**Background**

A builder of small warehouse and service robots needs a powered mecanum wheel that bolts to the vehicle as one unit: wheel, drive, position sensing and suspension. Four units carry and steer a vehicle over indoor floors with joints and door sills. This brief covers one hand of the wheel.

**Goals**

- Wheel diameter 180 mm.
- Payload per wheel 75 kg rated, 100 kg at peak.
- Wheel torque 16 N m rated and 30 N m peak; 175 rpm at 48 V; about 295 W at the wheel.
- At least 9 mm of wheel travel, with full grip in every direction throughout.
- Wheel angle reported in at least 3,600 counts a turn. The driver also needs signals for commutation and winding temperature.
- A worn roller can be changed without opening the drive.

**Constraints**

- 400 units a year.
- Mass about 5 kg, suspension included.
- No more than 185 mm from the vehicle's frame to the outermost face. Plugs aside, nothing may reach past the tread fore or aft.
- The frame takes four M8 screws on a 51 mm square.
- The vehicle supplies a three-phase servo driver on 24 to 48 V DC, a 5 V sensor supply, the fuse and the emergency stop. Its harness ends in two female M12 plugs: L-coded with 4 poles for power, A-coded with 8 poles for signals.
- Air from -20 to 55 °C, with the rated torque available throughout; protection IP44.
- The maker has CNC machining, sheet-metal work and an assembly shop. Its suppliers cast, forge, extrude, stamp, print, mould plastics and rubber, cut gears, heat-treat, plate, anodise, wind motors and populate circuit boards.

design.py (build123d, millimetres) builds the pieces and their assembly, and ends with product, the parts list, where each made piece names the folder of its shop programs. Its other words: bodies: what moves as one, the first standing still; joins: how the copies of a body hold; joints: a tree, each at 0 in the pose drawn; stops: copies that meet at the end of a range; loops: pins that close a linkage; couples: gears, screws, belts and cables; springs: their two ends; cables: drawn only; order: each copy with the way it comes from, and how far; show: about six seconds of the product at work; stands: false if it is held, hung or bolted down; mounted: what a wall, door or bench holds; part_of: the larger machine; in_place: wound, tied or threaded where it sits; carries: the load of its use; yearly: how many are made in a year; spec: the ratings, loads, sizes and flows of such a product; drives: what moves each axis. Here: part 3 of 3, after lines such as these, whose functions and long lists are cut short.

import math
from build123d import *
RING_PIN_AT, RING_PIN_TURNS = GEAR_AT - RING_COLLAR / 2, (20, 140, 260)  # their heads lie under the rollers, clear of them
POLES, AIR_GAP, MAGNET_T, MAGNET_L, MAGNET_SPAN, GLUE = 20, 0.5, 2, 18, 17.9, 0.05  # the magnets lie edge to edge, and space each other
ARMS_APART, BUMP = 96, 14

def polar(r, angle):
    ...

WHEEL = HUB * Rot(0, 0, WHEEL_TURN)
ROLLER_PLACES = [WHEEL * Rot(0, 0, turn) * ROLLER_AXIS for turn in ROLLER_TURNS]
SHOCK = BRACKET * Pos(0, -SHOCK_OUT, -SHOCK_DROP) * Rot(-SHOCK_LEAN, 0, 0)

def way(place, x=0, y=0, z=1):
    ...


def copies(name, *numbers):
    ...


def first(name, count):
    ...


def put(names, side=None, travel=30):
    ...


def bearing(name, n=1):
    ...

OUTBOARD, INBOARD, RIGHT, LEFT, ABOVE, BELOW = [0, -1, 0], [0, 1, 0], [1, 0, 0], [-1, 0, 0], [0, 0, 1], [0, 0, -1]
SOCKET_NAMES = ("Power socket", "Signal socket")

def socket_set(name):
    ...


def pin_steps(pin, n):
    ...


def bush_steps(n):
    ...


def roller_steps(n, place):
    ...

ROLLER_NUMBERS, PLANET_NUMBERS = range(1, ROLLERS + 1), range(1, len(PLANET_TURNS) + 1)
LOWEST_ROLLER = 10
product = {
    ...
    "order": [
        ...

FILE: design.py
        {"group": "motor", "steps": [
            put("Stator hub-1"), put(["Drive pin-1", "Stator pin-1"], INBOARD, 15), put(["Stator-1", "Stator winding-1"], OUTBOARD),
            # Both bearings are pressed on by their inner rings, while their outer rings slide
            {"group": "rotor", "steps": [put("Rotor cup-1"), *[put(first("Rotor magnet", POLES)[pole::2], INBOARD) for pole in (0, 1)],
                                         put("Sun shaft-1", OUTBOARD), put("Rotor spacer-1", INBOARD), put(bearing("Rotor", 2), INBOARD),
                                         put("Rotor spacer-2", INBOARD), put("Rotor spacer-3", INBOARD)]},
            put("@rotor", OUTBOARD, 35), put(bearing("Rotor", 1), INBOARD), put("Rotor spacer-4", INBOARD, 20),
            {"put": ["Sun circlip-1"], "in_place": "opened"},
            # The sockets' leads are threaded through sleeve and axle from outside, then crimped to the plugs and the winding
            {"group": "hall board", "steps": [put("Hall board-1"), put(first("Hall sensor", 3), OUTBOARD, 12),
                                              put(["Board socket-1", "Board plug-1"], INBOARD, 10)]},
            {"group": "encoder board", "steps": [put("Encoder board-1"), put("Winding thermistor-1", OUTBOARD, 12), put("Encoder chip-1", INBOARD, 10),
                                                 put(["Board socket-2", "Board plug-2"], INBOARD, 10)]},
            put("@hall board", INBOARD, 20), put("@encoder board", INBOARD, 20), put(first("Board screw", 4), INBOARD, 15)]},
        put("@motor", OUTBOARD, 70), put(first("Hub screw", 4), INBOARD, 15),
        {"group": "carrier", "steps": [
            put("Planet carrier-1"), put(first("Planet pin", 3), INBOARD, 15),
            *[step for n in PLANET_NUMBERS for step in (
                {"group": f"planet {n}", "steps": [put(f"Planet gear-{n}"), put(bearing("Planet", n), OUTBOARD, 15)]}, put(f"@planet {n}", INBOARD, 20))],
            {"put": first("Planet circlip", 3), "in_place": "opened"}]},
        put("@carrier", OUTBOARD, 35), put("Shim-1", OUTBOARD, 15),  # the teeth are greased for life
        {"group": "inner cap", "steps": [put("Inner cap-1"), put(bearing("Inboard"), OUTBOARD, 20), put("Encoder ring-1", OUTBOARD, 20),
                                         put("Inner O-ring-1", OUTBOARD, 10)]},
        put("@inner cap", INBOARD, 50), {"put": ["Cable seal-1"], "in_place": "poured"}, {"put": ["Lead sleeve-1"], "in_place": "threaded"},
        {"group": "drum", "steps": [put("Drum-1"),
                                    *[put(f"Ring pin-{n}", way(WHEEL, *polar(1, turn), 0), 15) for n, turn in enumerate(RING_PIN_TURNS, 1)],
                                    put("Ring gear-1", OUTBOARD),  # into the drum at 120 C, where it is free to drop over the pins
                                    put("Drum dowel-1", OUTBOARD, 10), put("Drum dowel-2", INBOARD, 10)]},
        put("@drum", OUTBOARD, 75), put(copies("Cap screw", *range(7, 13)), INBOARD, 20),
        {"group": "outer cap", "steps": [put("Outer cap-1"), put(bearing("Outboard"), INBOARD, 20), put("Outer O-ring-1", INBOARD, 10)]},
        put("@outer cap", OUTBOARD), put(first("Cap screw", 6), OUTBOARD, 20),
        put("Roller plate-1", OUTBOARD), put(first("Plate screw", 6), OUTBOARD, 25),
        put("Roller plate-2", INBOARD, 45), put(copies("Plate screw", *range(7, 13)), INBOARD, 25),  # tightened once the rollers are in
        *[step for n, place in zip(ROLLER_NUMBERS, ROLLER_PLACES) for step in roller_steps(n, place)],
        put(first("Cover standoff", 4), OUTBOARD, 15), put("Cover-1", OUTBOARD), put(first("Cover screw", 4), OUTBOARD, 20),
        put(first("Reflector strip", 3), OUTBOARD, 10),
        {"group": "suspension", "steps": [
            put("Chassis bracket-1"),
            {"group": "lower wishbone", "steps": [put("Lower wishbone-1"), *bush_steps(1),
                                                  put(["Shock body-1", "Shock rod-1", "Shock bumper-1", "Shock spring-1"], way(SHOCK)),
                                                  *pin_steps("Shock pin-1", 5)]},
            put("@lower wishbone", OUTBOARD, 40), *pin_steps("Pivot pin-1", 1),
            {"group": "upper wishbone", "steps": [put("Upper wishbone-1"), *bush_steps(2)]},
            put("@upper wishbone", OUTBOARD), *pin_steps("Pivot pin-2", 2),
            {"group": "knuckle", "steps": [put("Knuckle-1"), *bush_steps(3), *bush_steps(4)]},
            put("@knuckle", OUTBOARD), *pin_steps("Pivot pin-3", 3), *pin_steps("Pivot pin-4", 4)]},
        put("@suspension", RIGHT, 140), put("Axle clamp-1", LEFT), put("Socket plate-1", LEFT), put(first("Clamp screw", 4), LEFT),
        *[step for name in SOCKET_NAMES for step in (put(socket_set(name)[:3], RIGHT, 18), put(f"{name} nut-1", LEFT, 20))],
        {"put": ["Cable tie-1"], "in_place": "tied"},
    ],
    "show": [
        {"move": {"wheel": -270}, "seconds": 1.5},
        {"move": {"wheel": -450, "suspension": BUMP}, "seconds": 1, "steady": True},
        {"move": {"wheel": -630, "suspension": 0}, "seconds": 1, "steady": True},
        {"move": {"wheel": -360, "suspension": 8, **{f"roller {n}": 720 for n in ROLLER_NUMBERS}}, "seconds": 1.5},
        {"move": {"wheel": 0, "suspension": 0, **{f"roller {n}": 1440 for n in ROLLER_NUMBERS}}, "seconds": 1.5},
    ],
    "carries": [{"on": [f"Roller tread-{LOWEST_ROLLER}"], "newtons": 736, "way": ABOVE}],  # 75 kg a wheel, from the floor
    "stands": False,
    "mounted": ["Chassis bracket-1"],
    "part_of": "mobile robot",
    "spec": {"grams": 5000, "volts": 48, "ip": 44, "celsius": [-20, 55],
             "watts": 295,  # at the wheel; the supply gives 360
             "loads": [{"joint": "wheel", "newton_metres": 30},
                       {"on": f"Roller tread-{LOWEST_ROLLER}", "newtons": 981, "way": ABOVE}]},  # 100 kg a wheel at its peak
}
